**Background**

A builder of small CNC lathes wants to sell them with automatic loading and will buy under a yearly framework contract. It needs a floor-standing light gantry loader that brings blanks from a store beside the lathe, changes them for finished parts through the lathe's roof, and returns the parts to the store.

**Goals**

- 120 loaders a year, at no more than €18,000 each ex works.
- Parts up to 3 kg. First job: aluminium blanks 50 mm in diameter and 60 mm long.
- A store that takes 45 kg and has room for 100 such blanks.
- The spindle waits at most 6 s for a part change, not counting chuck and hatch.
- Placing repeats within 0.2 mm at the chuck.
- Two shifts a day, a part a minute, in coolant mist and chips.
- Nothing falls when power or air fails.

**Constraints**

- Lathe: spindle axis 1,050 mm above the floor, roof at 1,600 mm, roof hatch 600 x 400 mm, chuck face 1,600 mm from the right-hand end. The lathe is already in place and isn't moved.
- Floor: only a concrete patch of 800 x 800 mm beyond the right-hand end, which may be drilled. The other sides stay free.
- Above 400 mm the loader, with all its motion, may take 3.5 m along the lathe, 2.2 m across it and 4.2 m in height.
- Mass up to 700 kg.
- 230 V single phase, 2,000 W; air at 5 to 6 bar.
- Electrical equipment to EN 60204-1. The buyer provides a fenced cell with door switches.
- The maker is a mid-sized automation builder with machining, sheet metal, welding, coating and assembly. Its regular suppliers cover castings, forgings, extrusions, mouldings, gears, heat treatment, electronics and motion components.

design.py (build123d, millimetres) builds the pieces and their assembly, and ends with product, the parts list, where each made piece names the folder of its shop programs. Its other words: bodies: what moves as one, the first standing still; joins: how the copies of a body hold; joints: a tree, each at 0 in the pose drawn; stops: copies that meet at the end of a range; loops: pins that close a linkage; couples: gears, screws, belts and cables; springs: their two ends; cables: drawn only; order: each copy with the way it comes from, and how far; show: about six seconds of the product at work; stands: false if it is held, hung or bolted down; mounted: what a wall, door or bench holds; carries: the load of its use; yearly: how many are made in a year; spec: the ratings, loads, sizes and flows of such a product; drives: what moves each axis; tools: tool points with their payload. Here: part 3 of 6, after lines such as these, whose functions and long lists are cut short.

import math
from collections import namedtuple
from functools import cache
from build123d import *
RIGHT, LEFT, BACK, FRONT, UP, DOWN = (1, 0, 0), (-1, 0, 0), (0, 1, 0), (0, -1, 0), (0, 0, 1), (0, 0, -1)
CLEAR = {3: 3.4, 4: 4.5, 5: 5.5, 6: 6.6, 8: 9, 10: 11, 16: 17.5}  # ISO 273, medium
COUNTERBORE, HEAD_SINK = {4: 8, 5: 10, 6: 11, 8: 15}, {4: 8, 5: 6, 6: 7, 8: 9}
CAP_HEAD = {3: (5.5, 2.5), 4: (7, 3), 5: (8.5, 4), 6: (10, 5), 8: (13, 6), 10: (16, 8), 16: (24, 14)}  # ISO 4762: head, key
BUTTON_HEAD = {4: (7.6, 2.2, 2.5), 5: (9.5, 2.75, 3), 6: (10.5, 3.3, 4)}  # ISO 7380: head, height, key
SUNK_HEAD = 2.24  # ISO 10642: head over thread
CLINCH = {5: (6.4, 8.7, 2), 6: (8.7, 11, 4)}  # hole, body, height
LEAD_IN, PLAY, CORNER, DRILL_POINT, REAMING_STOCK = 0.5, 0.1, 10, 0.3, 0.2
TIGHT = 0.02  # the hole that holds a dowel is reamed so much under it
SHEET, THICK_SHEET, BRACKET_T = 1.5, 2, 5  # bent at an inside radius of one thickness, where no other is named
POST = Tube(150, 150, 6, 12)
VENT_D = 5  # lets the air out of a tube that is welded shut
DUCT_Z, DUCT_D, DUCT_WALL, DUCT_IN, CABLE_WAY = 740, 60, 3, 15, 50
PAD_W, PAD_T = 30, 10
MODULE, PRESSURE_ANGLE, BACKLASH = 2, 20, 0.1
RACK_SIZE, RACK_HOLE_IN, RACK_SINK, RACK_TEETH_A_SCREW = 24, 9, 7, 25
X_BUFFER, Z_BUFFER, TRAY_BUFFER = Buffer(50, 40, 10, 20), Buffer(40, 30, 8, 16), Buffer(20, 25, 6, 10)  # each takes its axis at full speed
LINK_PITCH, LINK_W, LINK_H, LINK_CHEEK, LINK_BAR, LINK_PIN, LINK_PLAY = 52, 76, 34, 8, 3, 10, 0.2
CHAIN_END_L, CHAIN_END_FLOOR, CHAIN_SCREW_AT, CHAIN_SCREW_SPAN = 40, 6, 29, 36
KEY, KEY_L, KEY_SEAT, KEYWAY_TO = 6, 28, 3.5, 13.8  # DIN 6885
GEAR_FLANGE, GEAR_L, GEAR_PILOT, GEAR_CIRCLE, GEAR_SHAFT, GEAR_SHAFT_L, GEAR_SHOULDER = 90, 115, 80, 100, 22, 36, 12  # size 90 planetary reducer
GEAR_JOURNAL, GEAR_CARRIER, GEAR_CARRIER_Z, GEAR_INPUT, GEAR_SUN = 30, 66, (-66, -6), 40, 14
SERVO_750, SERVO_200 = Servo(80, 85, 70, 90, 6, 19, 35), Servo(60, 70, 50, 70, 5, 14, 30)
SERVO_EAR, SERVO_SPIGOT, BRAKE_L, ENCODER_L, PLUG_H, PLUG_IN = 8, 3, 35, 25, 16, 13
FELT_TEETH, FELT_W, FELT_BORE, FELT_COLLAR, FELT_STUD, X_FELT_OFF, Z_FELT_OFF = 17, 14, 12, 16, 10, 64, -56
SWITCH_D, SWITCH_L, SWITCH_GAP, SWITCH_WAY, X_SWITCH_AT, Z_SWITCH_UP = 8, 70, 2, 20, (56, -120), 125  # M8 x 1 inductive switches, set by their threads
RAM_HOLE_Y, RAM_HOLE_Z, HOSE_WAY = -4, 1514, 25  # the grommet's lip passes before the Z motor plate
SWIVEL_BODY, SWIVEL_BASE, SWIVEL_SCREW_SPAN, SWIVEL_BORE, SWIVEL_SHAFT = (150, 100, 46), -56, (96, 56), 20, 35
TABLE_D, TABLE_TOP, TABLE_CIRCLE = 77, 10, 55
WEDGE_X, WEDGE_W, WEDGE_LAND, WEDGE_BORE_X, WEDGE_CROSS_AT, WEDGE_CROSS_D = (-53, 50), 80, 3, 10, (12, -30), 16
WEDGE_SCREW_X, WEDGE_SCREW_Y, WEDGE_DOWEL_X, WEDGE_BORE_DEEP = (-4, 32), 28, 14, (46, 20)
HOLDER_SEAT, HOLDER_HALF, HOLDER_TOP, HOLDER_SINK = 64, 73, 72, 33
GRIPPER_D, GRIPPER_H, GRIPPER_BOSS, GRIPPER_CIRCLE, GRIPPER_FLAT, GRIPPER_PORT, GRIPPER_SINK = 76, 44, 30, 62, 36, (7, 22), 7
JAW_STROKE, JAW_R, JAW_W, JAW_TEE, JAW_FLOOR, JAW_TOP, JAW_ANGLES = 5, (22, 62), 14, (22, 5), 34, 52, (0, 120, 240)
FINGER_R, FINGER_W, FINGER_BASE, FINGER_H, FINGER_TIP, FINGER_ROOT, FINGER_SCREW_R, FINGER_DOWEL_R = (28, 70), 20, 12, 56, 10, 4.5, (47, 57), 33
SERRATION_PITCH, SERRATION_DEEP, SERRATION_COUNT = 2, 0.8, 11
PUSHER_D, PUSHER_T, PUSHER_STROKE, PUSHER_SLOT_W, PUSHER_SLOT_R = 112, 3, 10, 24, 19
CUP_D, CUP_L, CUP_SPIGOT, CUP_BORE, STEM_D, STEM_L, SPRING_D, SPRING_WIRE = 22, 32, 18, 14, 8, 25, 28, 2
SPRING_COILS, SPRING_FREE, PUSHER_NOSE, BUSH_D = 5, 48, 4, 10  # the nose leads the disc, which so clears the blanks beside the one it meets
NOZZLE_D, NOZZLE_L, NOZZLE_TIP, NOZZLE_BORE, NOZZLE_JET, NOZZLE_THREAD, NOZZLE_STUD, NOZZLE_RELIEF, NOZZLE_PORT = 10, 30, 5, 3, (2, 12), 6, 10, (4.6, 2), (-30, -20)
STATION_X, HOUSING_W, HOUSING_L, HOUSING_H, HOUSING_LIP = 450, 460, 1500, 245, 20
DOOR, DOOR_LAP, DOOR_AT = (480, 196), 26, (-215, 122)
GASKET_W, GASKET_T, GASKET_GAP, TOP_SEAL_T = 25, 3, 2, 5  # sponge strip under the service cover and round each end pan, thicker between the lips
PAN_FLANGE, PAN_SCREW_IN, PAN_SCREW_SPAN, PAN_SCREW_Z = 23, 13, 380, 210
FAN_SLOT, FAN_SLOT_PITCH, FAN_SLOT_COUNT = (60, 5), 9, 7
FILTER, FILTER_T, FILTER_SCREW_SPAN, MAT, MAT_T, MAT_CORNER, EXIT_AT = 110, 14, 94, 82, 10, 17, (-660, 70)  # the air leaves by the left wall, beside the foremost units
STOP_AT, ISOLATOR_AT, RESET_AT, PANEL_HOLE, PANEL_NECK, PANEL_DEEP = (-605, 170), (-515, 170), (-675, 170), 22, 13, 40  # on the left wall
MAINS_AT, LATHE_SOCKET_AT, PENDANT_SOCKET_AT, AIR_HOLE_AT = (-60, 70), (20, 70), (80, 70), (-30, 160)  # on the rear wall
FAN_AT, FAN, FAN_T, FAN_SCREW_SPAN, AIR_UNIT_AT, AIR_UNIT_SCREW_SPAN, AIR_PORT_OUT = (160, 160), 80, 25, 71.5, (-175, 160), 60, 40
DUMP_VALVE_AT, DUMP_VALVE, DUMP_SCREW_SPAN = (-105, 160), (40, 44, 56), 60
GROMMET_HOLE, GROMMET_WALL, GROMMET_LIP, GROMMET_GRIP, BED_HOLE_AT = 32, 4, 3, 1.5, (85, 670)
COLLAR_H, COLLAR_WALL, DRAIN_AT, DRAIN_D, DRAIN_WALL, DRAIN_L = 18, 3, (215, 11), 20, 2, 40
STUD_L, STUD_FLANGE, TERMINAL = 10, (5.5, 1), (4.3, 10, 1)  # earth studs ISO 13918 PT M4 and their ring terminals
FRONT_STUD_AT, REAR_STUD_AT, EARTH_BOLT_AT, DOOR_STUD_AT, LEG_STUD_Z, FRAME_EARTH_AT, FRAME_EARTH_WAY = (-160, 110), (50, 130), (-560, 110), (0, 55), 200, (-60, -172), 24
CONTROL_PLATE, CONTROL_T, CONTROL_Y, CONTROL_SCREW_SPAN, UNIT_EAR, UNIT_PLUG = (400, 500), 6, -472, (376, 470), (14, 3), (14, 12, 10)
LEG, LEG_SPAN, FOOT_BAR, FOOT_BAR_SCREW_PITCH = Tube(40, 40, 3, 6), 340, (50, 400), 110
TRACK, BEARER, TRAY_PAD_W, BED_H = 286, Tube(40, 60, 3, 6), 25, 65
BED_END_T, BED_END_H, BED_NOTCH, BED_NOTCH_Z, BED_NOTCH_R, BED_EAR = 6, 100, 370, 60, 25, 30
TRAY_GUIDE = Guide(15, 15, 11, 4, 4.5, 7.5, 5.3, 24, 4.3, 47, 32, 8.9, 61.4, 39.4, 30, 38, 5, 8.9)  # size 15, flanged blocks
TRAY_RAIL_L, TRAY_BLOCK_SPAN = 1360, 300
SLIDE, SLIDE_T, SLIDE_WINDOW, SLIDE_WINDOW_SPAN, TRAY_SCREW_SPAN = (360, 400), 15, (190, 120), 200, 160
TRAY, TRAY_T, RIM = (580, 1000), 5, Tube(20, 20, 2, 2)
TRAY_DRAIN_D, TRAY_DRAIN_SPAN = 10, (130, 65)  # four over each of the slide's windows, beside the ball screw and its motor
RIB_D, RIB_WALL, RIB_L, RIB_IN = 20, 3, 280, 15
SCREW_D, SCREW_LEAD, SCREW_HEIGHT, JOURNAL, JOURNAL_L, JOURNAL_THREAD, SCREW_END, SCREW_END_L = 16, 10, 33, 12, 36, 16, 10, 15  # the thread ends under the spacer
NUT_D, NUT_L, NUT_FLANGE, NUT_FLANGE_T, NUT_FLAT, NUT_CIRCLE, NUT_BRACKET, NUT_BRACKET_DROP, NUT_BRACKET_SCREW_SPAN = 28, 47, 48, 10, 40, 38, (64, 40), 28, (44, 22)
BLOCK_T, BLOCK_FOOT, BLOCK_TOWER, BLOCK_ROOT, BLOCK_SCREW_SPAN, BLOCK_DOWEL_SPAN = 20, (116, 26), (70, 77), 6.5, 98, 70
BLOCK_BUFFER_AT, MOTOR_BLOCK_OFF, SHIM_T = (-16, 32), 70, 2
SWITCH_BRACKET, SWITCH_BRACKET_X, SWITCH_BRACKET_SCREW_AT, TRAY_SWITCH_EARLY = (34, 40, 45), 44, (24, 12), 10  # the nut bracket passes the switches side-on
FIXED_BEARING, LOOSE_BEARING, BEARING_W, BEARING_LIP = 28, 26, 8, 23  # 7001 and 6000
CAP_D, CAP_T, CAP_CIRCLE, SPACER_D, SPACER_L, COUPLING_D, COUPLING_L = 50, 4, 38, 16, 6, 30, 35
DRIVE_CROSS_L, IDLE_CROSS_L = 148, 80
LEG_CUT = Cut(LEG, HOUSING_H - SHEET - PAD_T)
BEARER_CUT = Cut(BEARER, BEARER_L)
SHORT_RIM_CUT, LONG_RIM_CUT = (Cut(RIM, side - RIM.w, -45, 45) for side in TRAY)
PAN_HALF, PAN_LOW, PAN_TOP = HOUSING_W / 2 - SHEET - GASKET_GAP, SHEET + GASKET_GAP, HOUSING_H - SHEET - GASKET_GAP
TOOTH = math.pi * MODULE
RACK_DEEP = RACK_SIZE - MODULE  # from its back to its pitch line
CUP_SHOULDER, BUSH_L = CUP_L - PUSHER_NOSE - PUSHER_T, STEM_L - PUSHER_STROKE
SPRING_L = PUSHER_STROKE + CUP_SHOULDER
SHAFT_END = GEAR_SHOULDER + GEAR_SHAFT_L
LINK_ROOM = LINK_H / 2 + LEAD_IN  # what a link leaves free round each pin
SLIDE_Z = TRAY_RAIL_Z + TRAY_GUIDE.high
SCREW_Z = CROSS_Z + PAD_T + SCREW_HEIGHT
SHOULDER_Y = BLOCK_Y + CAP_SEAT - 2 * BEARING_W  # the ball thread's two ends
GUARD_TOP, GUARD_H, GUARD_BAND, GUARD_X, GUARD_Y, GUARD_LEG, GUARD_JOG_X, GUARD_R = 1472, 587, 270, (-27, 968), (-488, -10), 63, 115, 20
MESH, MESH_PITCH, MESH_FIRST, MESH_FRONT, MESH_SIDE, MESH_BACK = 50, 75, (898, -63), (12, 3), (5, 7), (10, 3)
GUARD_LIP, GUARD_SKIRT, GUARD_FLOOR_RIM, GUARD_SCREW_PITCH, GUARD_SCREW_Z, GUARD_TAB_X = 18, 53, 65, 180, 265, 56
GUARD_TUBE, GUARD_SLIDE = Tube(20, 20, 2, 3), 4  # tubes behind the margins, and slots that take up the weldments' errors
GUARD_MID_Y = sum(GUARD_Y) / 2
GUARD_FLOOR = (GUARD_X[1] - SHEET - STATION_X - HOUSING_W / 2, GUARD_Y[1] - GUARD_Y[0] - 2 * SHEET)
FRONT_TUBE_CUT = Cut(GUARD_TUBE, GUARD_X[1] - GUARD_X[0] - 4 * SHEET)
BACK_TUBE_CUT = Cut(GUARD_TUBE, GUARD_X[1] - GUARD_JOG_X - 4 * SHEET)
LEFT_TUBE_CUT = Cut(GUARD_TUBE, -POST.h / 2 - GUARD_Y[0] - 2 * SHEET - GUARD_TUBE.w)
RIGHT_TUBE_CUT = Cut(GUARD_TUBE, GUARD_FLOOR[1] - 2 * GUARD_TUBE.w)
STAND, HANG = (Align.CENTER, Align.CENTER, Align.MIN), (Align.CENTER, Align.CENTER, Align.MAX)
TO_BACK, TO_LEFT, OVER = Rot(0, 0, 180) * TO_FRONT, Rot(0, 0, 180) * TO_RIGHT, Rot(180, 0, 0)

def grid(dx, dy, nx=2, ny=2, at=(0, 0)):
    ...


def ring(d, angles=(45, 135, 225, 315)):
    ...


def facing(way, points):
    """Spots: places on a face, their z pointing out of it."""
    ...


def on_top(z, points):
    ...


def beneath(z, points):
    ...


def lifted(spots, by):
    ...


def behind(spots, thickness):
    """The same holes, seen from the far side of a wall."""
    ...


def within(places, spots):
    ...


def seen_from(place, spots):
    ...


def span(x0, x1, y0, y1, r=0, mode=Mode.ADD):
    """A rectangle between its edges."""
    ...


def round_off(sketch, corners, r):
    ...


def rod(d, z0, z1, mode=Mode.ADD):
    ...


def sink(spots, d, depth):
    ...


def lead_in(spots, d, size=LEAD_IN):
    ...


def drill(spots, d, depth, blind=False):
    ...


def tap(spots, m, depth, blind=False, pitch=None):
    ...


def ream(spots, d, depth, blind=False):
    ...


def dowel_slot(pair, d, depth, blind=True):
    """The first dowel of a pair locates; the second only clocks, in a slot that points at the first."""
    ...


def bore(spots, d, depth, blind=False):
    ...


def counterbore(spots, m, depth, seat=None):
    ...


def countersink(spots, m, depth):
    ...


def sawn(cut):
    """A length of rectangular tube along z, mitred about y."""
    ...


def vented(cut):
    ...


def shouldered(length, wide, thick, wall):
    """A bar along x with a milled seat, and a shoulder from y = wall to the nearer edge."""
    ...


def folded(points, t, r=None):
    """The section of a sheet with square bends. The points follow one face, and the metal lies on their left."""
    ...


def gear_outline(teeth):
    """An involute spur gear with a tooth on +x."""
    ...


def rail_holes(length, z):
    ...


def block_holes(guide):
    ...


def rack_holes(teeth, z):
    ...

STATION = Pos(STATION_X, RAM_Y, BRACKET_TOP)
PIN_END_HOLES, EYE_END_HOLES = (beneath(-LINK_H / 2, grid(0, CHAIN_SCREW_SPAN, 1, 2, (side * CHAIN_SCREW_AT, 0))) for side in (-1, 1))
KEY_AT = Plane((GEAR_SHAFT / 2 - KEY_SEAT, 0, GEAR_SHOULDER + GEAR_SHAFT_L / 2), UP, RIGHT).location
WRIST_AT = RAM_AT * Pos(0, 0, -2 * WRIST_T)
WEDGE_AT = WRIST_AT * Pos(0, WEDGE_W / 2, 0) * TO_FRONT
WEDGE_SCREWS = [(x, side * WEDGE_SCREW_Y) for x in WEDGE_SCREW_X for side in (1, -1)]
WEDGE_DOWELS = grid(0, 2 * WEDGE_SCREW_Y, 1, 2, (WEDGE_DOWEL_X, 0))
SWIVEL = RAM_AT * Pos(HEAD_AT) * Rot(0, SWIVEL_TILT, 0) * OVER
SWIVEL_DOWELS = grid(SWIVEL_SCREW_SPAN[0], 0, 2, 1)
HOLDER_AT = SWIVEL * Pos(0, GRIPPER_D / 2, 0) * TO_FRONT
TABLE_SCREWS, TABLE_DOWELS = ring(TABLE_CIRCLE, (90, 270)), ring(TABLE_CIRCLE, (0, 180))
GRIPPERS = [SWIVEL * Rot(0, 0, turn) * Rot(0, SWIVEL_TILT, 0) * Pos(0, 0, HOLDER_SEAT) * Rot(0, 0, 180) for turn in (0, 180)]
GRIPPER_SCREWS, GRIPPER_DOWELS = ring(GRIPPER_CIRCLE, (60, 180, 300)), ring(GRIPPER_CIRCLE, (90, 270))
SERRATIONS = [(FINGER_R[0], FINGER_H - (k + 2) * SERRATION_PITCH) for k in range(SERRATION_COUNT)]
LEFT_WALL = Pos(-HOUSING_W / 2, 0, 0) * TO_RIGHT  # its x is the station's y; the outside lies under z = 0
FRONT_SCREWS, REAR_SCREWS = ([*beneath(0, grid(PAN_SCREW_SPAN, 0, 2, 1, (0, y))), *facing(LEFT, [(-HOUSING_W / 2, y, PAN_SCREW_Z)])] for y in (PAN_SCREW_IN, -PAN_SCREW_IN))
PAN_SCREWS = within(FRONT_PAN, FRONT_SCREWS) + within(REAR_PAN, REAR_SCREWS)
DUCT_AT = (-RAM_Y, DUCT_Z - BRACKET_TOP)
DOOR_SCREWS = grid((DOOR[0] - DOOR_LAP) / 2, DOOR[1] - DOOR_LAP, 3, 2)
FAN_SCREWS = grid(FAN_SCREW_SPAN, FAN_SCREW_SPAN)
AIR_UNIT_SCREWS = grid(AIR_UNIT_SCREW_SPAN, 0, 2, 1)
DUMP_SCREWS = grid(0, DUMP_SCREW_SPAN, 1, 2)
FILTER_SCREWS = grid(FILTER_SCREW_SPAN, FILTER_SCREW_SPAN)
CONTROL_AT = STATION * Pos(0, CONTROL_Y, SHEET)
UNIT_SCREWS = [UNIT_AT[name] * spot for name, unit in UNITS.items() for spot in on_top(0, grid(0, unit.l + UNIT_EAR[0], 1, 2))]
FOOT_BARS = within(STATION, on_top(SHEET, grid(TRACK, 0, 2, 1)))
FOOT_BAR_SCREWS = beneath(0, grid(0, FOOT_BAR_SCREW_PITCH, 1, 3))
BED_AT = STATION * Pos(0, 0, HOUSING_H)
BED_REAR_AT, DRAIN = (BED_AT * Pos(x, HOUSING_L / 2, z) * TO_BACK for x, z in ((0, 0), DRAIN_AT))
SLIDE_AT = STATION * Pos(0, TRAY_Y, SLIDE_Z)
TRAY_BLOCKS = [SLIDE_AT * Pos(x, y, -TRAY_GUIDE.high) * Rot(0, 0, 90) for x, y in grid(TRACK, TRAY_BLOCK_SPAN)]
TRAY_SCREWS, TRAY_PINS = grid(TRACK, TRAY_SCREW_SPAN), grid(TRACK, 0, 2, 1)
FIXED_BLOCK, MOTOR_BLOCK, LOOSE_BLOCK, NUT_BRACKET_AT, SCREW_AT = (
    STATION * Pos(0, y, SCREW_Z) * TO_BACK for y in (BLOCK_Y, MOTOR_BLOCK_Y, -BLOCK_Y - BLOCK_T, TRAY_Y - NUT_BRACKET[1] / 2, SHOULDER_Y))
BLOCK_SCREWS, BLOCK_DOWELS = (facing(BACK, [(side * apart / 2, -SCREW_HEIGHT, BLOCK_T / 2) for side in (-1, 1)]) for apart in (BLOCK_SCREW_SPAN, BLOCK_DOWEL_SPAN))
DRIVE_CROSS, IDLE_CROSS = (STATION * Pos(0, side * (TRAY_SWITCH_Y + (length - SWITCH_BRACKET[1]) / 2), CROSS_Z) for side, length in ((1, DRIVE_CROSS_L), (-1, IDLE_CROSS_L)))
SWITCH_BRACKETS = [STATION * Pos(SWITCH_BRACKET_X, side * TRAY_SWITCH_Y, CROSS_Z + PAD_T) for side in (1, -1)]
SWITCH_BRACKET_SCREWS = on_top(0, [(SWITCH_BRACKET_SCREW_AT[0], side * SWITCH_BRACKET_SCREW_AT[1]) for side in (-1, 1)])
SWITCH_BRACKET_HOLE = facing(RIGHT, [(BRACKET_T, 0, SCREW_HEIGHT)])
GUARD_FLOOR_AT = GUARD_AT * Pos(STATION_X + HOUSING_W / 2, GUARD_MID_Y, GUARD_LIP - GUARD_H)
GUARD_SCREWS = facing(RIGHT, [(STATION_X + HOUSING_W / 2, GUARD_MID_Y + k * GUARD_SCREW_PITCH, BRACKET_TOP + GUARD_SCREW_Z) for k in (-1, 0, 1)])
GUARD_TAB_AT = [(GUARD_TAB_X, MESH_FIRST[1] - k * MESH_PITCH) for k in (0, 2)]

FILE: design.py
def make_wrist_wedge():
    """Sets the swivel at 45 degrees; the hoses run through it."""
    slope = WEDGE_AT.inverse() * SWIVEL * Pos(0, 0, SWIVEL_BASE)
    (left, right), level = WEDGE_X, slope.position.X + slope.position.Y
    low = level - right + WEDGE_LAND
    with BuildPart() as wedge:
        with BuildSketch():
            Polygon((left, 0), (left, level - left), (right - WEDGE_LAND, low), (right, low), (right, 0), align=None)
        extrude(amount=WEDGE_W)
        top = WEDGE_AT.inverse() * WRIST_AT
        drill([top * Pos(WEDGE_BORE_X, 0)], HOSE_WAY, WEDGE_BORE_DEEP[0], blind=True)
        drill([slope], SWIVEL_BORE, WEDGE_BORE_DEEP[1], blind=True)
        drill(on_top(WEDGE_W, [WEDGE_CROSS_AT]), WEDGE_CROSS_D, WEDGE_W)
        tap(within(top, on_top(0, WEDGE_SCREWS)), 6, 15, blind=True)
        tap(within(slope, on_top(0, grid(*SWIVEL_SCREW_SPAN))), 6, 13, blind=True)
        dowels = within(slope, on_top(0, SWIVEL_DOWELS))
        ream(within(top, on_top(0, WEDGE_DOWELS)) + dowels[:1], 6 - TIGHT, 11, blind=True)
        dowel_slot(dowels, 6, 9)
    return wedge.part


def make_gripper_holder():
    """Two seats at right angles, each at 45 degrees to the swivel's axis."""
    apex, axis = HOLDER_SEAT * math.sqrt(2), HOLDER_AT.inverse() * SWIVEL
    with BuildPart() as holder:
        with BuildSketch():
            Polygon((0, TABLE_TOP), (HOLDER_HALF, TABLE_TOP), (HOLDER_HALF, apex - HOLDER_HALF), (apex - HOLDER_TOP, HOLDER_TOP), (0, HOLDER_TOP), align=None)
            mirror(about=Plane.YZ)
        extrude(amount=GRIPPER_D)
        drill([axis * Pos(0, 0, HOLDER_TOP)], HOSE_WAY, HOLDER_TOP - TABLE_TOP)
        counterbore(within(axis, on_top(HOLDER_TOP, TABLE_SCREWS)), 8, HOLDER_TOP - TABLE_TOP, HOLDER_SINK)
        dowels = within(axis, beneath(TABLE_TOP, TABLE_DOWELS))
        ream(dowels[:1], 6 - TIGHT, 11, blind=True)
        dowel_slot(dowels, 6, 9)
        for seat in seen_from(HOLDER_AT, GRIPPERS):
            tap(within(seat, on_top(0, GRIPPER_SCREWS)), 5, 10, blind=True)
            dowels = within(seat, on_top(0, GRIPPER_DOWELS))
            ream(dowels[:1], 4 - TIGHT, 7, blind=True)
            dowel_slot(dowels, 4, 7)
    return holder.part


def finger_section():
    """x is the distance from the gripper's axis, y the height over the jaw."""
    inner, outer = FINGER_R
    with BuildSketch(mode=Mode.PRIVATE) as section:
        Polygon((inner, 0), (outer, 0), (outer, FINGER_BASE), (inner + FINGER_TIP, FINGER_BASE), (inner + FINGER_TIP, FINGER_H), (inner, FINGER_H), align=None)
        round_off(section, [(inner + FINGER_TIP, FINGER_BASE)], FINGER_ROOT)
        chamfer(section.vertices().group_by(Axis.Y)[-1], 2)
    return section.sketch


def make_finger():
    """Three of them close on blanks of 50; their hardened teeth bite through the oil."""
    with BuildPart() as finger:
        extrude(finger_section(), FINGER_W)
        with BuildSketch(), Locations(*SERRATIONS):
            RegularPolygon(SERRATION_DEEP, 4)
        extrude(amount=FINGER_W, mode=Mode.SUBTRACT)
        drill(facing(BACK, [(r, FINGER_BASE, FINGER_W / 2) for r in FINGER_SCREW_R]), CLEAR[5], FINGER_BASE)
        ream(facing(FRONT, [(FINGER_DOWEL_R, 0, FINGER_W / 2)]), 4, 7, blind=True)
    return finger.part


def make_pusher_cup():
    with BuildPart() as cup:
        rod(CUP_D, 0, CUP_SHOULDER)
        chamfer(cup.edges().group_by(Axis.Z)[0], LEAD_IN)
        rod(CUP_SPIGOT, 0, CUP_L)
        rod(BUSH_D, 0, CUP_L, Mode.SUBTRACT)  # H7
        lead_in([OVER], BUSH_D)
        rod(CUP_BORE, BUSH_L, CUP_L, Mode.SUBTRACT)
    return cup.part


def make_pusher_disc():
    with BuildPart() as disc:
        with BuildSketch():
            Circle(PUSHER_D / 2)
            Circle(CUP_SPIGOT / 2 + PLAY, mode=Mode.SUBTRACT)
            with PolarLocations(0, len(JAW_ANGLES)):
                span(PUSHER_SLOT_R, PUSHER_D, -PUSHER_SLOT_W / 2, PUSHER_SLOT_W / 2, 3, Mode.SUBTRACT)
        extrude(amount=PUSHER_T)
    return disc.part


def make_air_nozzle():
    inside, stud, neck, relief = NOZZLE_JET[0] / 2, NOZZLE_THREAD / 2, NOZZLE_RELIEF[0] / 2, -NOZZLE_RELIEF[1]
    with BuildPart() as nozzle:
        with BuildSketch(Plane.XZ):
            Polygon((inside, -NOZZLE_STUD), (stud - LEAD_IN, -NOZZLE_STUD), (stud, LEAD_IN - NOZZLE_STUD), (stud, relief), (neck, relief), (neck, 0), (NOZZLE_D / 2, 0),
                    (NOZZLE_D / 2, NOZZLE_L / 2), (NOZZLE_TIP / 2, NOZZLE_L), (inside, NOZZLE_L), align=None)
        revolve(axis=Axis.Z)
        rod(NOZZLE_BORE, -NOZZLE_STUD, NOZZLE_L - NOZZLE_JET[1], Mode.SUBTRACT)
    return nozzle.part


# ---------------------------------------------------------------- Tray station

def air_way():
    """The slots behind a filter, and the holes for its nuts."""
    with BuildSketch(mode=Mode.PRIVATE) as way:
        with GridLocations(0, FAN_SLOT_PITCH, 1, FAN_SLOT_COUNT):
            SlotOverall(*FAN_SLOT)
        with Locations(*FILTER_SCREWS):
            Circle(CLINCH[5][0] / 2)
    return way.sketch


def make_housing():
    """Both its lips are welded tight to the bed, along their whole length."""
    half, lip = HOUSING_W / 2, HOUSING_W / 2 - HOUSING_LIP
    with BuildPart() as housing:
        with BuildSketch(Plane.XZ):
            add(folded([(-lip, HOUSING_H), (-half, HOUSING_H), (-half, 0), (half, 0), (half, HOUSING_H), (lip, HOUSING_H)], SHEET))
        extrude(amount=HOUSING_L / 2 - SHEET, both=True)
        with BuildSketch(Plane(LEFT_WALL)):
            with Locations(DOOR_AT):
                RectangleRounded(DOOR[0] - 2 * DOOR_LAP, DOOR[1] - 2 * DOOR_LAP, CORNER)
                with Locations(*DOOR_SCREWS):
                    Circle(CLINCH[5][0] / 2)
            with Locations(STOP_AT, ISOLATOR_AT, RESET_AT):
                Circle(PANEL_HOLE / 2 + 2 * PLAY)
            with Locations(EXIT_AT):
                add(air_way())
            with Locations(EARTH_BOLT_AT):
                Circle(CLEAR[4] / 2)
            with Locations(DUCT_AT):
                Circle(DUCT_D / 2 + GROMMET_WALL)
        extrude(amount=SHEET, mode=Mode.SUBTRACT)
        sink(seen_from(STATION, lifted(within(FOOT_BARS, FOOT_BAR_SCREWS), SHEET)), CLEAR[10], SHEET)
        sink(beneath(0, grid(*CONTROL_SCREW_SPAN, at=(0, CONTROL_Y))), CLEAR[4], SHEET)
        sink(PAN_SCREWS, CLEAR[5], SHEET)
        sink(beneath(0, [FRAME_EARTH_AT]), FRAME_EARTH_WAY, SHEET)
    return housing.part


def make_housing_front():
    """A pan that plugs the housing's end; with it off, the control plate slides out."""
    relief = 3 * SHEET  # the corners are welded up after folding
    with BuildPart() as front:
        with BuildSketch(Plane.XY.offset(HOUSING_H / 2)):
            add(folded([(-PAN_HALF, PAN_FLANGE), (-PAN_HALF, 0), (PAN_HALF, 0), (PAN_HALF, PAN_FLANGE)], SHEET))
        extrude(amount=(PAN_TOP - PAN_LOW) / 2 - relief, both=True)
        with BuildSketch(Plane.YZ):
            add(folded([(PAN_FLANGE, PAN_TOP), (0, PAN_TOP), (0, PAN_LOW), (PAN_FLANGE, PAN_LOW)], SHEET))
        extrude(amount=PAN_HALF - relief, both=True)
        sink(lifted(FRONT_SCREWS, -PAN_LOW), CLINCH[5][0], SHEET)  # the nuts stand outside the flanges, and set the seal's gap
    return front.part


def make_housing_rear():
    """Comes off with its fan, sockets and air unit."""
    pan = mirror(make_housing_front(), Plane.XZ)
    with BuildPart() as rear:
        add(pan)
        with BuildSketch(Plane.XZ):
            with Locations(MAINS_AT, LATHE_SOCKET_AT, PENDANT_SOCKET_AT):
                Circle(PANEL_HOLE / 2 + 2 * PLAY)
            with Locations(AIR_HOLE_AT):
                Circle(GROMMET_HOLE / 2)
            with Locations(AIR_UNIT_AT), Locations(*AIR_UNIT_SCREWS):
                Circle(CLINCH[5][0] / 2)
            with Locations(DUMP_VALVE_AT), Locations(*DUMP_SCREWS):
                Circle(CLINCH[5][0] / 2)
            with Locations(FAN_AT):
                add(air_way())
                with Locations(*FAN_SCREWS):
                    Circle(CLEAR[4] / 2)
        extrude(amount=SHEET, mode=Mode.SUBTRACT)
    return rear.part


def make_service_cover():
    with BuildPart() as door:
        with BuildSketch():
            RectangleRounded(*DOOR, CORNER)
            with Locations(*DOOR_SCREWS):
                Circle(CLEAR[5] / 2, mode=Mode.SUBTRACT)
        extrude(amount=SHEET)
    return door.part


def make_control_plate():
    with BuildPart() as plate:
        with BuildSketch():
            RectangleRounded(*CONTROL_PLATE, CORNER)
        extrude(amount=CONTROL_T)
        tap(seen_from(CONTROL_AT, UNIT_SCREWS) + on_top(CONTROL_T, grid(*CONTROL_SCREW_SPAN)), 4, CONTROL_T)
    return plate.part


def make_bed():
    half = HOUSING_W / 2
    with BuildPart() as bed:
        with BuildSketch(Plane.XZ):
            add(folded([(-half, BED_H), (-half, 0), (half, 0), (half, BED_H)], THICK_SHEET))
        extrude(amount=HOUSING_L / 2, both=True)
        sink(beneath(0, [BED_HOLE_AT]), GROMMET_HOLE, THICK_SHEET)
        sink(seen_from(BED_AT, GUARD_SCREWS), CLINCH[6][0], THICK_SHEET)
    return bed.part


def make_bed_front():
    ear = BED_NOTCH / 2 + BED_EAR
    with BuildPart() as end:
        with BuildSketch():
            span(-HOUSING_W / 2, HOUSING_W / 2, 0, BED_H, 4)
            span(-ear, ear, CORNER, BED_END_H, 4)
            span(-BED_NOTCH / 2, BED_NOTCH / 2, BED_NOTCH_Z, 2 * BED_END_H, BED_NOTCH_R, Mode.SUBTRACT)
        extrude(amount=BED_END_T)
    return end.part


def make_bed_rear():
    with BuildPart() as end:
        with BuildSketch():
            span(-HOUSING_W / 2, HOUSING_W / 2, 0, BED_H, 4)
        extrude(amount=BED_END_T)
        sink(seen_from(BED_REAR_AT, lifted([DRAIN], BED_END_T)), DRAIN_D - 2 * DRAIN_WALL, BED_END_T)
    return end.part


def make_drain_spout():
    """Takes a 20 hose to the lathe's coolant tank."""
    return make_ring(DRAIN_D - 2 * DRAIN_WALL, DRAIN_D, DRAIN_L)


def make_cable_collar():
    """Lifts the cables' way into the housing above the drain."""
    return make_ring(GROMMET_HOLE, GROMMET_HOLE + 2 * COLLAR_WALL, COLLAR_H)


def make_bed_leg():
    return vented(LEG_CUT)


def make_foot_bar():
    with BuildPart() as bar:
        Box(*FOOT_BAR, PAD_T, align=STAND)
        tap(FOOT_BAR_SCREWS, 10, PAD_T)
    return bar.part


def make_bearer():
    return sawn(BEARER_CUT)


def make_tray_rail_pad():
    with BuildPart() as pad:
        add(shouldered(TRAY_RAIL_L, TRAY_PAD_W, PAD_T, TRAY_GUIDE.w / 2))
        tap(rail_holes(TRAY_RAIL_L, PAD_T), TRAY_GUIDE.screw, PAD_T)
    return pad.part


def cross_plate(place, length, blocks, bracket):
    """Lies between the bearers, under the blocks of the ball screw."""
    with BuildPart() as plate:
        with BuildSketch():
            Rectangle(TRACK - BEARER.w, length)
        extrude(amount=PAD_T)
        tap(seen_from(place, within(blocks, BLOCK_SCREWS)), 6, PAD_T)
        ream(seen_from(place, within(blocks, BLOCK_DOWELS)), 6 - TIGHT, PAD_T)
        tap(seen_from(place, within(bracket, SWITCH_BRACKET_SCREWS)), 5, PAD_T)
    return plate.part


def make_drive_cross_plate():
    return cross_plate(DRIVE_CROSS, DRIVE_CROSS_L, [FIXED_BLOCK, MOTOR_BLOCK], SWITCH_BRACKETS[0])


def make_idle_cross_plate():
    return cross_plate(IDLE_CROSS, IDLE_CROSS_L, [LOOSE_BLOCK], SWITCH_BRACKETS[1])


def make_switch_bracket():
    foot, wide, high = SWITCH_BRACKET
    with BuildPart() as bracket:
        with BuildSketch(Plane.XZ):
            add(folded([(0, high), (0, 0), (foot, 0)], BRACKET_T))
        extrude(amount=wide / 2, both=True)
        sink(lifted(SWITCH_BRACKET_SCREWS, BRACKET_T), CLEAR[5], BRACKET_T)
        tap(SWITCH_BRACKET_HOLE, SWITCH_D, BRACKET_T, pitch=1)
    return bracket.part


def screw_block():
    """The blank that all three blocks of the ball screw share; its origin is on the screw's axis."""
    shoulder = BLOCK_FOOT[1] - SCREW_HEIGHT
    with BuildPart(mode=Mode.PRIVATE) as block:
        with BuildSketch() as outline:
            span(-BLOCK_FOOT[0] / 2, BLOCK_FOOT[0] / 2, -SCREW_HEIGHT, shoulder)
            span(-BLOCK_TOWER[0] / 2, BLOCK_TOWER[0] / 2, shoulder, BLOCK_TOWER[1] - SCREW_HEIGHT)
            round_off(outline, grid(BLOCK_TOWER[0], 0, 2, 1, (0, shoulder)), BLOCK_ROOT)
            fillet(outline.vertices().group_by(Axis.Y)[-1], 4)
        extrude(amount=BLOCK_T)
        drill(lifted(BLOCK_SCREWS, BLOCK_FOOT[1]), CLEAR[6], BLOCK_FOOT[1])
        dowels = behind(BLOCK_DOWELS, 0)
        ream(dowels[:1], 6, 12, blind=True)
        dowel_slot(dowels, 6, 9)
    return block.part


def make_fixed_bearing_block():
    with BuildPart() as block:
        add(screw_block())
        drill([Pos(0, 0, BLOCK_T)], BEARING_LIP, BLOCK_T)
        bore([Pos(0, 0, BLOCK_T)], FIXED_BEARING, 2 * BEARING_W - PLAY, blind=True)  # H7
        tap(on_top(BLOCK_T, ring(CAP_CIRCLE)), 4, 10, blind=True)
        tap(on_top(BLOCK_T, [BLOCK_BUFFER_AT]), TRAY_BUFFER.thread, BLOCK_T)
    return block.part


def make_floating_bearing_block():
    with BuildPart() as block:
        add(screw_block())
        bore([Pos(0, 0, BLOCK_T)], LOOSE_BEARING, BLOCK_T)  # H7, the outer ring floats
        tap(on_top(BLOCK_T, [BLOCK_BUFFER_AT]), TRAY_BUFFER.thread, BLOCK_T)
    return block.part


def make_motor_block():
    with BuildPart() as block:
        add(screw_block())
        bore([Pos(0, 0, BLOCK_T)], SERVO_200.pilot, BLOCK_T)  # H7
        tap(on_top(BLOCK_T, ring(SERVO_200.circle)), SERVO_200.screw, BLOCK_T)
    return block.part


def make_bearing_cap():
    with BuildPart() as cap:
        with BuildSketch():
            Circle(CAP_D / 2)
            Circle(BEARING_LIP / 2, mode=Mode.SUBTRACT)
            with Locations(*ring(CAP_CIRCLE)):
                Circle(CLEAR[4] / 2, mode=Mode.SUBTRACT)
        extrude(amount=CAP_T)
    return cap.part


def make_bearing_spacer():
    with BuildPart() as spacer:
        rod(SPACER_D, 0, SPACER_L)
        rod(JOURNAL + PLAY, 0, SPACER_L, Mode.SUBTRACT)
    return spacer.part


def make_nut_bracket():
    (wide, thick), top = NUT_BRACKET, SLIDE_Z - SHIM_T - SCREW_Z
    with BuildPart() as bracket:
        with BuildSketch() as outline:
            span(-wide / 2, wide / 2, -NUT_BRACKET_DROP, top)
            fillet(outline.vertices().group_by(Axis.Y)[0], CORNER)
        extrude(amount=thick)
        bore([Pos(0, 0, thick)], NUT_D, thick)  # H7
        tap(on_top(thick, ring(NUT_CIRCLE)), 5, 13, blind=True)
        tap(seen_from(NUT_BRACKET_AT, within(SLIDE_AT, on_top(0, grid(*NUT_BRACKET_SCREW_SPAN)))), 6, 14, blind=True)
    return bracket.part


def make_nut_shim():
    """Ground to the gap that is measured with the nut at a bearing block, so that the slide doesn't bend the screw."""
    with BuildPart() as shim:
        with BuildSketch():
            RectangleRounded(*NUT_BRACKET, 2)
            with GridLocations(*NUT_BRACKET_SCREW_SPAN, 2, 2):
                Circle(CLEAR[6] / 2, mode=Mode.SUBTRACT)
        extrude(amount=SHIM_T)
    return shim.part


def make_slide_plate():
    with BuildPart() as plate:
        with BuildSketch():
            RectangleRounded(*SLIDE, CORNER)
            with GridLocations(0, SLIDE_WINDOW_SPAN, 1, 2):
                RectangleRounded(*SLIDE_WINDOW, 2 * CORNER, mode=Mode.SUBTRACT)
        extrude(amount=SLIDE_T)
        counterbore(seen_from(SLIDE_AT, lifted(within(TRAY_BLOCKS, block_holes(TRAY_GUIDE)), SLIDE_T)), 5, SLIDE_T)
        counterbore(on_top(SLIDE_T, grid(*NUT_BRACKET_SCREW_SPAN)), 6, SLIDE_T)
        tap(on_top(SLIDE_T, TRAY_SCREWS), 6, SLIDE_T)
        ream(on_top(SLIDE_T, TRAY_PINS), 6 - TIGHT, SLIDE_T)
    return plate.part


def make_tray():
    """A nest plate, cut for each job's blanks, drops in between its rims; its feet let coolant run under it to the drain holes."""
    with BuildPart() as tray:
        with BuildSketch():
            RectangleRounded(*TRAY, 2)
        extrude(amount=TRAY_T)
        countersink(on_top(TRAY_T, TRAY_SCREWS), 6, TRAY_T)
        for side in (-1, 1):
            drill(on_top(TRAY_T, grid(*TRAY_DRAIN_SPAN, at=(0, side * SLIDE_WINDOW_SPAN / 2))), TRAY_DRAIN_D, TRAY_T)
        pins = beneath(0, TRAY_PINS)
        ream(pins[:1], 6, TRAY_T)
        dowel_slot(pins, 6, TRAY_T, blind=False)
    return tray.part


def make_tray_rib():
    """Stiffens the tray where it overhangs the slide."""
    return make_ring(RIB_D - 2 * RIB_WALL, RIB_D, RIB_L)


def make_short_rim():
    return sawn(SHORT_RIM_CUT)


def make_long_rim():
    with BuildPart() as rim:
        add(sawn(LONG_RIM_CUT))
        drill(facing(LEFT, [(-RIM.w / 2, 0, LONG_RIM_CUT.length / 2)]), VENT_D, RIM.wall)
    return rim.part


def guard_openings(count):
    """The rows of windows in the guard's front or back, and the way for the tray beneath them."""
    with BuildSketch(mode=Mode.PRIVATE) as openings:
        span(GUARD_X[0] - 2 * GUARD_R, GUARD_X[1] - GUARD_LEG, -GUARD_H - 2 * GUARD_R, -GUARD_BAND, GUARD_R)
        with Locations(MESH_FIRST), GridLocations(MESH_PITCH, MESH_PITCH, *count, align=Align.MAX):
            RectangleRounded(MESH, MESH, 3)
    return openings.sketch


def make_guard_front():
    (left, right), (front, back) = GUARD_X, GUARD_Y
    with BuildPart() as guard:
        with BuildSketch():
            add(folded([(left, -POST.h / 2), (left, front), (right, front), (right, back)], SHEET))
        extrude(amount=-GUARD_H)
        with BuildSketch(Plane.XZ.offset(-front)):
            add(guard_openings(MESH_FRONT))
        extrude(amount=front - back, mode=Mode.SUBTRACT)
        with BuildSketch(Plane.YZ.offset(right)), Locations((GUARD_MID_Y, MESH_FIRST[1])):
            with GridLocations(MESH_PITCH, MESH_PITCH, *MESH_SIDE, align=(Align.CENTER, Align.MAX)):
                RectangleRounded(MESH, MESH, 3)
        extrude(amount=-SHEET, mode=Mode.SUBTRACT)
    return guard.part


def make_guard_back():
    """Steps forward round the column, to which it is screwed."""
    with BuildPart() as guard:
        with BuildSketch():
            add(folded([(GUARD_X[1] - SHEET, GUARD_Y[1]), (GUARD_JOG_X, GUARD_Y[1]), (GUARD_JOG_X, -POST.h / 2), (GUARD_X[0] + SHEET, -POST.h / 2)], SHEET))
        extrude(amount=-GUARD_H)
        with BuildSketch(Plane.XZ):
            add(guard_openings(MESH_BACK))
            with Locations(*GUARD_TAB_AT):
                SlotCenterToCenter(GUARD_SLIDE, CLEAR[6])
        extrude(amount=POST.h, mode=Mode.SUBTRACT)
    return guard.part


def make_guard_floor():
    """Its origin is on its top face, at the bed's side."""
    wide, half, bend = GUARD_FLOOR[0], GUARD_FLOOR[1] / 2, 3 * THICK_SHEET
    with BuildPart() as floor:
        with BuildSketch(Plane.YZ.offset(bend)):
            add(folded([(half, -GUARD_LIP), (half, 0), (-half, 0), (-half, -GUARD_LIP)], THICK_SHEET))
        extrude(amount=wide - bend - SHEET)
        with BuildSketch(Plane.XZ):
            add(folded([(wide, 0), (0, 0), (0, -GUARD_SKIRT)], THICK_SHEET))
        extrude(amount=half - bend, both=True)
        with BuildSketch():
            span(GUARD_FLOOR_RIM, wide - GUARD_FLOOR_RIM / 2, GUARD_FLOOR_RIM - half, half - GUARD_FLOOR_RIM, GUARD_R)
        extrude(amount=-THICK_SHEET, mode=Mode.SUBTRACT)
        with BuildSketch(Plane.YZ), Locations(*[(spot.position.Y, spot.position.Z) for spot in seen_from(GUARD_FLOOR_AT, GUARD_SCREWS)]):
            SlotCenterToCenter(GUARD_SLIDE, CLEAR[6], 90)
        extrude(amount=THICK_SHEET, mode=Mode.SUBTRACT)
    return floor.part


def make_guard_front_tube():
    return sawn(FRONT_TUBE_CUT)


def make_guard_back_tube():
    return sawn(BACK_TUBE_CUT)


def make_guard_left_tube():
    return sawn(LEFT_TUBE_CUT)


def make_guard_right_tube():
    return sawn(RIGHT_TUBE_CUT)


# ---------------------------------------------------------------- Standard parts

def hexagon(across, z0, z1, mode=Mode.ADD):
    with BuildSketch(Plane.XY.offset(z0), mode=Mode.PRIVATE) as outline:
        RegularPolygon(across / 2, 6, major_radius=False)
    extrude(outline.sketch, z1 - z0, mode=mode)


def slab(w, l, z0, z1, at=((0, 0),), mode=Mode.ADD):
    with Locations(*on_top(z0, at)):
        Box(w, l, z1 - z0, align=STAND, mode=mode)


@cache
def make_cap_screw(m, length):  # ISO 4762
    head, key = CAP_HEAD[m]
    with BuildPart() as screw:
        rod(m, -length, 0)
        rod(head, 0, m)
        ends = screw.edges().filter_by(GeomType.CIRCLE).sort_by(Axis.Z)
        chamfer([ends[0], ends[-1]], min(m / 10, 0.6))
        hexagon(key, m / 2, m, Mode.SUBTRACT)
    return screw.part


@cache
def make_button_screw(m, length):  # ISO 7380
    head, high, key = BUTTON_HEAD[m]
    with BuildPart() as screw:
        with BuildSketch(Plane.XZ):
            Polygon((0, -length), (m / 2, -length), (m / 2, 0), (head / 2, 0), (head / 2, high / 6), (0.4 * head, 0.7 * high), (head / 4, high), (0, high), align=None)
        revolve(axis=Axis.Z)
        hexagon(key, high / 3, high, Mode.SUBTRACT)
    return screw.part


@cache
def make_sunk_screw(m, length):  # ISO 10642
    head = SUNK_HEAD * m
    with BuildPart() as screw:
        with BuildSketch(Plane.XZ):
            Polygon((0, -length), (m / 2, -length), (m / 2, (m - head) / 2), (head / 2, 0), (0, 0), align=None)
        revolve(axis=Axis.Z)
        hexagon(BUTTON_HEAD[m][2], -0.4 * m, 0, Mode.SUBTRACT)
    return screw.part


@cache
def make_set_screw(m, length):  # ISO 4026
    with BuildPart() as screw:
        rod(m, -length, 0)
        chamfer(screw.edges().group_by(Axis.Z)[0], 0.6)
        hexagon(m / 2, -0.6 * m, 0, Mode.SUBTRACT)
    return screw.part


@cache
def make_dowel(d, length):  # ISO 2338
    with BuildPart() as dowel:
        rod(d, 0, length)
        chamfer(dowel.edges().filter_by(GeomType.CIRCLE), d / 10)
    return dowel.part


@cache
def make_nut(m, across, high):
    with BuildPart() as nut:
        hexagon(across, 0, high)
        rod(m, 0, high, Mode.SUBTRACT)
    return nut.part


@cache
def make_clinch_nut(m):
    shank, body, high = CLINCH[m]
    with BuildPart() as nut:
        rod(shank, -0.9, 0)
        rod(body, 0, high)
        rod(m, -0.9, high, Mode.SUBTRACT)
    return nut.part


@cache
def make_ring(inside, outside, length):
    """A bearing's ring, a spacer sleeve, a washer or a ring terminal."""
    with BuildPart() as sleeve:
        rod(outside, 0, length)
        rod(inside, 0, length, Mode.SUBTRACT)
    return sleeve.part


def make_earth_stud():  # ISO 13918 PT
    with BuildPart() as stud:
        rod(STUD_FLANGE[0], 0, STUD_FLANGE[1])
        rod(4, 0, STUD_L)
    return stud.part


def make_earth_nut():  # ISO 10511, M4
    with BuildPart() as nut:
        hexagon(7, 0, 3.2)
        with Locations((0, 0, 3.2)):
            Cone(3.3, 2.8, 1.8, align=STAND)
        rod(4, 0, 5, Mode.SUBTRACT)
    return nut.part


def make_circlip():  # DIN 471, 10 x 1
    with BuildPart() as clip:
        with BuildSketch():
            Circle(6.6)
            span(4, 8.2, -3.4, 3.4, 1.5)
            Circle(4.8, mode=Mode.SUBTRACT)
            span(0, 9, -0.5, 0.5, mode=Mode.SUBTRACT)
        extrude(amount=1)
    return clip.part


def make_key():  # DIN 6885 A
    with BuildPart() as key:
        with BuildSketch():
            SlotOverall(KEY_L, KEY)
        extrude(amount=KEY)
    return key.part


def make_buffer(size):
    with BuildPart() as buffer:
        rod(size.d, 0, size.h)
        chamfer(buffer.edges().group_by(Axis.Z)[-1], size.d / 10)
        rod(size.thread, -size.stud, 0)
    return buffer.part


def make_shoulder_screw():  # ISO 7379, 8 x 25
    with BuildPart() as screw:
        rod(6, -11, 0)
        rod(STEM_D, 0, STEM_L)
        rod(CUP_BORE - 1, STEM_L, STEM_L + 5.5)
        hexagon(4, STEM_L + 2, STEM_L + 5.5, Mode.SUBTRACT)
    return screw.part


def make_pusher_spring():
    return make_ring(SPRING_D - 2 * SPRING_WIRE, SPRING_D, SPRING_L)


def make_grommet(wall, hole=GROMMET_HOLE, leads=()):
    """Open, or squeezed by its hole round each of these leads."""
    with BuildPart() as grommet:
        rod(hole + 2 * GROMMET_LIP, -GROMMET_LIP, 0)
        rod(hole + GROMMET_GRIP if leads else hole, 0, wall)
        rod(hole + GROMMET_LIP, wall, wall + GROMMET_LIP)  # the smaller lip is pushed through
        for d, spot in leads or [(hole - 2 * GROMMET_WALL, (0, 0))]:
            sink(beneath(-GROMMET_LIP, [spot]), d, wall + 2 * GROMMET_LIP)
    return grommet.part


def make_door_gasket():
    with BuildPart() as gasket:
        with BuildSketch():
            RectangleRounded(*DOOR, CORNER)
            Rectangle(DOOR[0] - 2 * GASKET_W, DOOR[1] - 2 * GASKET_W, mode=Mode.SUBTRACT)
            with Locations(*DOOR_SCREWS):
                Circle(CLINCH[5][1] / 2, mode=Mode.SUBTRACT)
        extrude(amount=GASKET_T)
    return gasket.part

def make_end_seal(screws, inward):
    """Stuck round the flanges of an end pan; the housing and the bed squeeze it by a third."""
    lip = HOUSING_W / 2 - HOUSING_LIP
    with BuildPart() as seal:
        with BuildSketch(Plane.XZ.offset(-inward * 2 * SHEET)):
            span(-PAN_HALF - GASKET_T, PAN_HALF + GASKET_T, PAN_LOW - GASKET_T, PAN_TOP + GASKET_T, GASKET_T)
            span(-lip, lip, PAN_TOP, PAN_TOP + TOP_SEAL_T)
            span(-PAN_HALF, PAN_HALF, PAN_LOW, PAN_TOP, mode=Mode.SUBTRACT)
        extrude(amount=-inward * (PAN_FLANGE - 2 * SHEET))
        sink(screws, CLINCH[5][1] + LEAD_IN, PAN_LOW)
    return seal.part


# ---------------------------------------------------------------- Bought guides and drives

def rail_section(guide, play=0):
    w, n, h = guide.w / 2 + play, guide.waist / 2 + play, guide.h
    half = [(w, -play), (w, 0.45 * h), (n, 0.58 * h), (n, 0.68 * h), (w, 0.8 * h), (w, 0.95 * h + play), (w - 0.05 * h, h + play)]
    with BuildSketch(Plane.YZ, mode=Mode.PRIVATE) as section:
        Polygon(*half, *[(-x, y) for x, y in half[::-1]], align=None)
    return section.sketch


def make_rail(guide, length):
    with BuildPart() as rail:
        extrude(rail_section(guide), length / 2, both=True)
        with Locations(*rail_holes(length, guide.h)):
            CounterBoreHole(guide.hole / 2, guide.head / 2, guide.sink, guide.h)
    return rail.part


def make_block(guide):
    with BuildPart() as block:
        slab(guide.steel, guide.body, guide.gap, guide.high)
        slab(guide.steel, guide.wide, guide.high - guide.flange, guide.high)
        slab(guide.long, guide.body - 1, guide.gap, guide.high - 1.5)  # end caps and wipers
        extrude(rail_section(guide, PLAY), guide.long, both=True, mode=Mode.SUBTRACT)
        sink(block_holes(guide), guide.thread, guide.deep)
    return block.part


def make_rack(teeth):
    """Along x from the middle of a gap; its pitch line is y = 0."""
    lean = MODULE * math.tan(math.radians(PRESSURE_ANGLE))
    flank = [(TOOTH / 4 + 1.25 * lean, -1.25 * MODULE), (TOOTH / 4 - lean, MODULE)]
    tooth = [*flank, *[(-x, y) for x, y in flank[::-1]]]
    with BuildPart() as rack:
        with BuildSketch():
            Polygon((0, -1.25 * MODULE), (0, -RACK_DEEP), (teeth * TOOTH, -RACK_DEEP), (teeth * TOOTH, -1.25 * MODULE),
                    *[((k - 0.5) * TOOTH + x, y) for k in range(teeth, 0, -1) for x, y in tooth], align=None)
        extrude(amount=RACK_SIZE)
        with Locations(*rack_holes(teeth, RACK_SIZE)):
            CounterBoreHole(3.5, COUNTERBORE[6] / 2, RACK_SINK, RACK_SIZE)
    return rack.part


def make_felt_pinion():
    with BuildPart() as pinion:
        extrude(gear_outline(FELT_TEETH), FELT_W)
        rod(FELT_BORE + PLAY, 0, FELT_W, Mode.SUBTRACT)
    return pinion.part


def make_felt_axle():
    head = FELT_COLLAR + FELT_W + PLAY
    with BuildPart() as axle:
        rod(8, -FELT_STUD, 0)
        rod(FELT_BORE + 4, 0, FELT_COLLAR - PLAY)
        rod(FELT_BORE, 0, head)
        hexagon(FELT_BORE + 4, head, head + 3)
        rod(4.2, -FELT_STUD, head + 3, Mode.SUBTRACT)  # takes the oil line at either end
    return axle.part


def make_reducer():
    """Its output face is z = 0."""
    with BuildPart() as reducer:
        for size, z0, z1 in ((GEAR_FLANGE, -14, 0), (SERVO_750.flange, -GEAR_L, 36 - GEAR_L)):
            with BuildSketch(Plane.XY.offset(z0)):
                RectangleRounded(size, size, 6)
            extrude(amount=z1 - z0)
        rod(GEAR_PILOT - 2, -GEAR_L, 0)
        rod(GEAR_PILOT - 0.03, 0, 8)  # h7
        chamfer(reducer.edges().group_by(Axis.Z)[-1], LEAD_IN)
        rod(GEAR_JOURNAL + PLAY, -GEAR_L, GEAR_SHOULDER, Mode.SUBTRACT)
        rod(GEAR_CARRIER + PLAY, GEAR_CARRIER_Z[0] - PLAY, GEAR_CARRIER_Z[1] + PLAY, Mode.SUBTRACT)
        rod(GEAR_INPUT + PLAY, -GEAR_L, GEAR_CARRIER_Z[0], Mode.SUBTRACT)
        sink(beneath(-GEAR_L, [(0, 0)]), SERVO_750.pilot, SERVO_SPIGOT + 1)
        sink(on_top(0, ring(GEAR_CIRCLE)) + beneath(-GEAR_L, ring(SERVO_750.circle)), 6, 14)
    return reducer.part


def make_reducer_output():
    with BuildPart() as output:
        rod(GEAR_CARRIER, *GEAR_CARRIER_Z)
        rod(GEAR_JOURNAL, GEAR_CARRIER_Z[1], GEAR_SHOULDER)
        rod(GEAR_SHAFT - 0.02, GEAR_SHOULDER, SHAFT_END)  # h7
        chamfer(output.edges().group_by(Axis.Z)[-1], LEAD_IN)
        sink([Pos(0, 0, SHAFT_END)], 8, 19)
        sink(beneath(GEAR_CARRIER_Z[0], [(0, 0)]), GEAR_SUN + 1, 21)
        add(KEY_AT * make_key(), mode=Mode.SUBTRACT)
    return output.part


def make_reducer_input():
    """The clamp hub and its sun wheel."""
    with BuildPart() as hub:
        rod(GEAR_INPUT, 2 * SERVO_SPIGOT - GEAR_L, GEAR_CARRIER_Z[0] - 1)
        rod(GEAR_SUN, GEAR_CARRIER_Z[0] - 1, GEAR_CARRIER_Z[0] + 20)
        rod(SERVO_750.shaft, -GEAR_L, SERVO_750.shaft_l + 2 - GEAR_L, Mode.SUBTRACT)
    return hub.part


def servo_section(servo):
    with BuildSketch(mode=Mode.PRIVATE) as section:
        Rectangle(servo.flange, servo.flange)
        chamfer(section.vertices(), 14)
        with Locations(*ring(servo.circle)):  # room for the flange screws
            Circle(6.5, mode=Mode.SUBTRACT)
    return section.sketch


def servo_plug(servo, z):
    """Where a cable leaves its keyed plug."""
    return facing(BACK, [(0, servo.flange / 2 + PLUG_H, z)])[0]


def make_servo(servo):
    """Flange, stator and power plug; the shaft points along +z."""
    with BuildPart() as motor:
        with BuildSketch():
            RectangleRounded(servo.flange, servo.flange, 5)
        extrude(amount=-SERVO_EAR)
        extrude(servo_section(servo), -servo.length)
        rod(servo.pilot - 0.03, 0, SERVO_SPIGOT)  # h7
        with Locations(servo_plug(servo, PLUG_IN - servo.length)):
            Box(20, 20, PLUG_H, align=HANG)
        sink(on_top(0, ring(servo.circle)), CLEAR[servo.screw], SERVO_EAR)
        rod(servo.shaft + PLAY, -servo.length, SERVO_SPIGOT, Mode.SUBTRACT)
        rod(servo.flange / 2 + 1, 12 - servo.length, -14, Mode.SUBTRACT)
    return motor.part


def make_rotor(servo, brake=0):
    with BuildPart() as rotor:
        rod(servo.shaft, -servo.length - brake - 8, servo.shaft_l)
        chamfer(rotor.edges().group_by(Axis.Z)[-1], LEAD_IN)
        rod(servo.flange / 2, 12 + PLAY - servo.length, -14 - PLAY)
        if brake:
            rod(servo.pilot - 12, -servo.length - 20, -servo.length - 14)  # friction disc
    return rotor.part


def make_brake():
    with BuildPart() as brake:
        extrude(servo_section(SERVO_750), -BRAKE_L)
        rod(SERVO_750.shaft + 1, -BRAKE_L, 0, Mode.SUBTRACT)
        rod(SERVO_750.pilot - 10, -20 - PLAY, -14 + PLAY, Mode.SUBTRACT)
    return brake.part


def make_encoder(servo):
    with BuildPart() as encoder:
        extrude(servo_section(servo), -ENCODER_L)
        chamfer(encoder.edges().group_by(Axis.Z)[0], 1)
        with Locations(servo_plug(servo, -PLUG_IN)):
            Box(16, 16, PLUG_H, align=HANG)
        rod(servo.shaft + 1, -9, 0, Mode.SUBTRACT)
    return encoder.part


def make_ball_screw():
    """Its origin is the shoulder at the fixed bearings; the ball thread runs along -z."""
    end = -2 * SHOULDER_Y
    with BuildPart() as screw:
        rod(SCREW_D, end, 0)
        rod(JOURNAL, 0, JOURNAL_L)
        rod(SCREW_END, end - BEARING_W, JOURNAL_L + SCREW_END_L)
        rod(9.6, end - BEARING_W - 1.1, end)  # DIN 471 groove
        rod(SCREW_END, end - BEARING_W - 3, end - BEARING_W - 1.1)
        ends = screw.edges().filter_by(GeomType.CIRCLE).sort_by(Axis.Z)
        chamfer([ends[0], ends[-1]], LEAD_IN)
    return screw.part


def make_ball_nut():
    with BuildPart() as nut:
        with BuildSketch():
            Circle(NUT_FLANGE / 2)
            Rectangle(NUT_FLANGE, NUT_FLAT, mode=Mode.INTERSECT)
        extrude(amount=NUT_FLANGE_T)
        rod(NUT_D - 0.03, -NUT_L, 0)  # g6
        chamfer(nut.edges().group_by(Axis.Z)[0], LEAD_IN)
        sink(on_top(NUT_FLANGE_T, ring(NUT_CIRCLE)), CLEAR[5], NUT_FLANGE_T)
        rod(SCREW_D + 2 * PLAY, -NUT_L, NUT_FLANGE_T, Mode.SUBTRACT)
    return nut.part


def make_coupling():
    with BuildPart() as coupling:
        rod(COUPLING_D, 0, 12)
        rod(COUPLING_D - 4, 0, COUPLING_L)
        rod(COUPLING_D, COUPLING_L - 12, COUPLING_L)
        rod(SCREW_END, 0, COUPLING_L, Mode.SUBTRACT)
        rod(SERVO_200.shaft, COUPLING_L / 2, COUPLING_L, Mode.SUBTRACT)
    return coupling.part


def link_cheeks(start, end, eye=None, pin=None):
    """Both sides of a link: full thickness from start to end, an outer leaf round its eye, an inner leaf round its pin."""
    half, leaf = LINK_W / 2, (LINK_CHEEK - LINK_PLAY) / 2
    with BuildPart(mode=Mode.PRIVATE) as cheeks:
        with BuildSketch(Plane.XZ.offset(half)):
            span(start, end, -LINK_H / 2, LINK_H / 2)
        extrude(amount=-LINK_CHEEK)
        if eye is not None:
            with BuildSketch(Plane.XZ.offset(half)):
                span(eye, start, -LINK_H / 2, LINK_H / 2)
                with Locations((eye, 0)):
                    Circle(LINK_H / 2)
                    Circle(LINK_PIN / 2 + LINK_PLAY, mode=Mode.SUBTRACT)
            extrude(amount=-leaf)
        if pin is not None:
            with BuildSketch(Plane.XZ.offset(half - LINK_CHEEK)):
                span(end, pin, -LINK_H / 2, LINK_H / 2)
                with Locations((pin, 0)):
                    Circle(LINK_H / 2)
            extrude(amount=leaf)
            with BuildSketch(Plane.XZ.offset(half - LINK_CHEEK)), Locations((pin, 0)):
                Circle(LINK_PIN / 2)
            extrude(amount=LINK_CHEEK)
        mirror(about=Plane.XZ)
    return cheeks.part


def make_chain_link():
    with BuildPart() as link:
        add(link_cheeks(LINK_ROOM, LINK_PITCH - LINK_ROOM, eye=0, pin=LINK_PITCH))
        for z in (-LINK_H / 2, LINK_H / 2 - LINK_BAR):
            slab(LINK_PITCH - 2 * LINK_ROOM, LINK_W, z, z + LINK_BAR, [(LINK_PITCH / 2, 0)])
    return link.part


def make_chain_end(side):
    """The end bracket with pins (-1) or with eyes (1); two M5 inserts lie in its floor."""
    with BuildPart() as end:
        add(link_cheeks(LINK_ROOM, CHAIN_END_L, eye=0) if side > 0 else link_cheeks(-CHAIN_END_L, -LINK_ROOM, pin=0))
        slab(CHAIN_END_L - LINK_ROOM, LINK_W, -LINK_H / 2, CHAIN_END_FLOOR - LINK_H / 2, [(side * (CHAIN_END_L + LINK_ROOM) / 2, 0)])
        sink(EYE_END_HOLES if side > 0 else PIN_END_HOLES, 5, CHAIN_END_FLOOR)
    return end.part
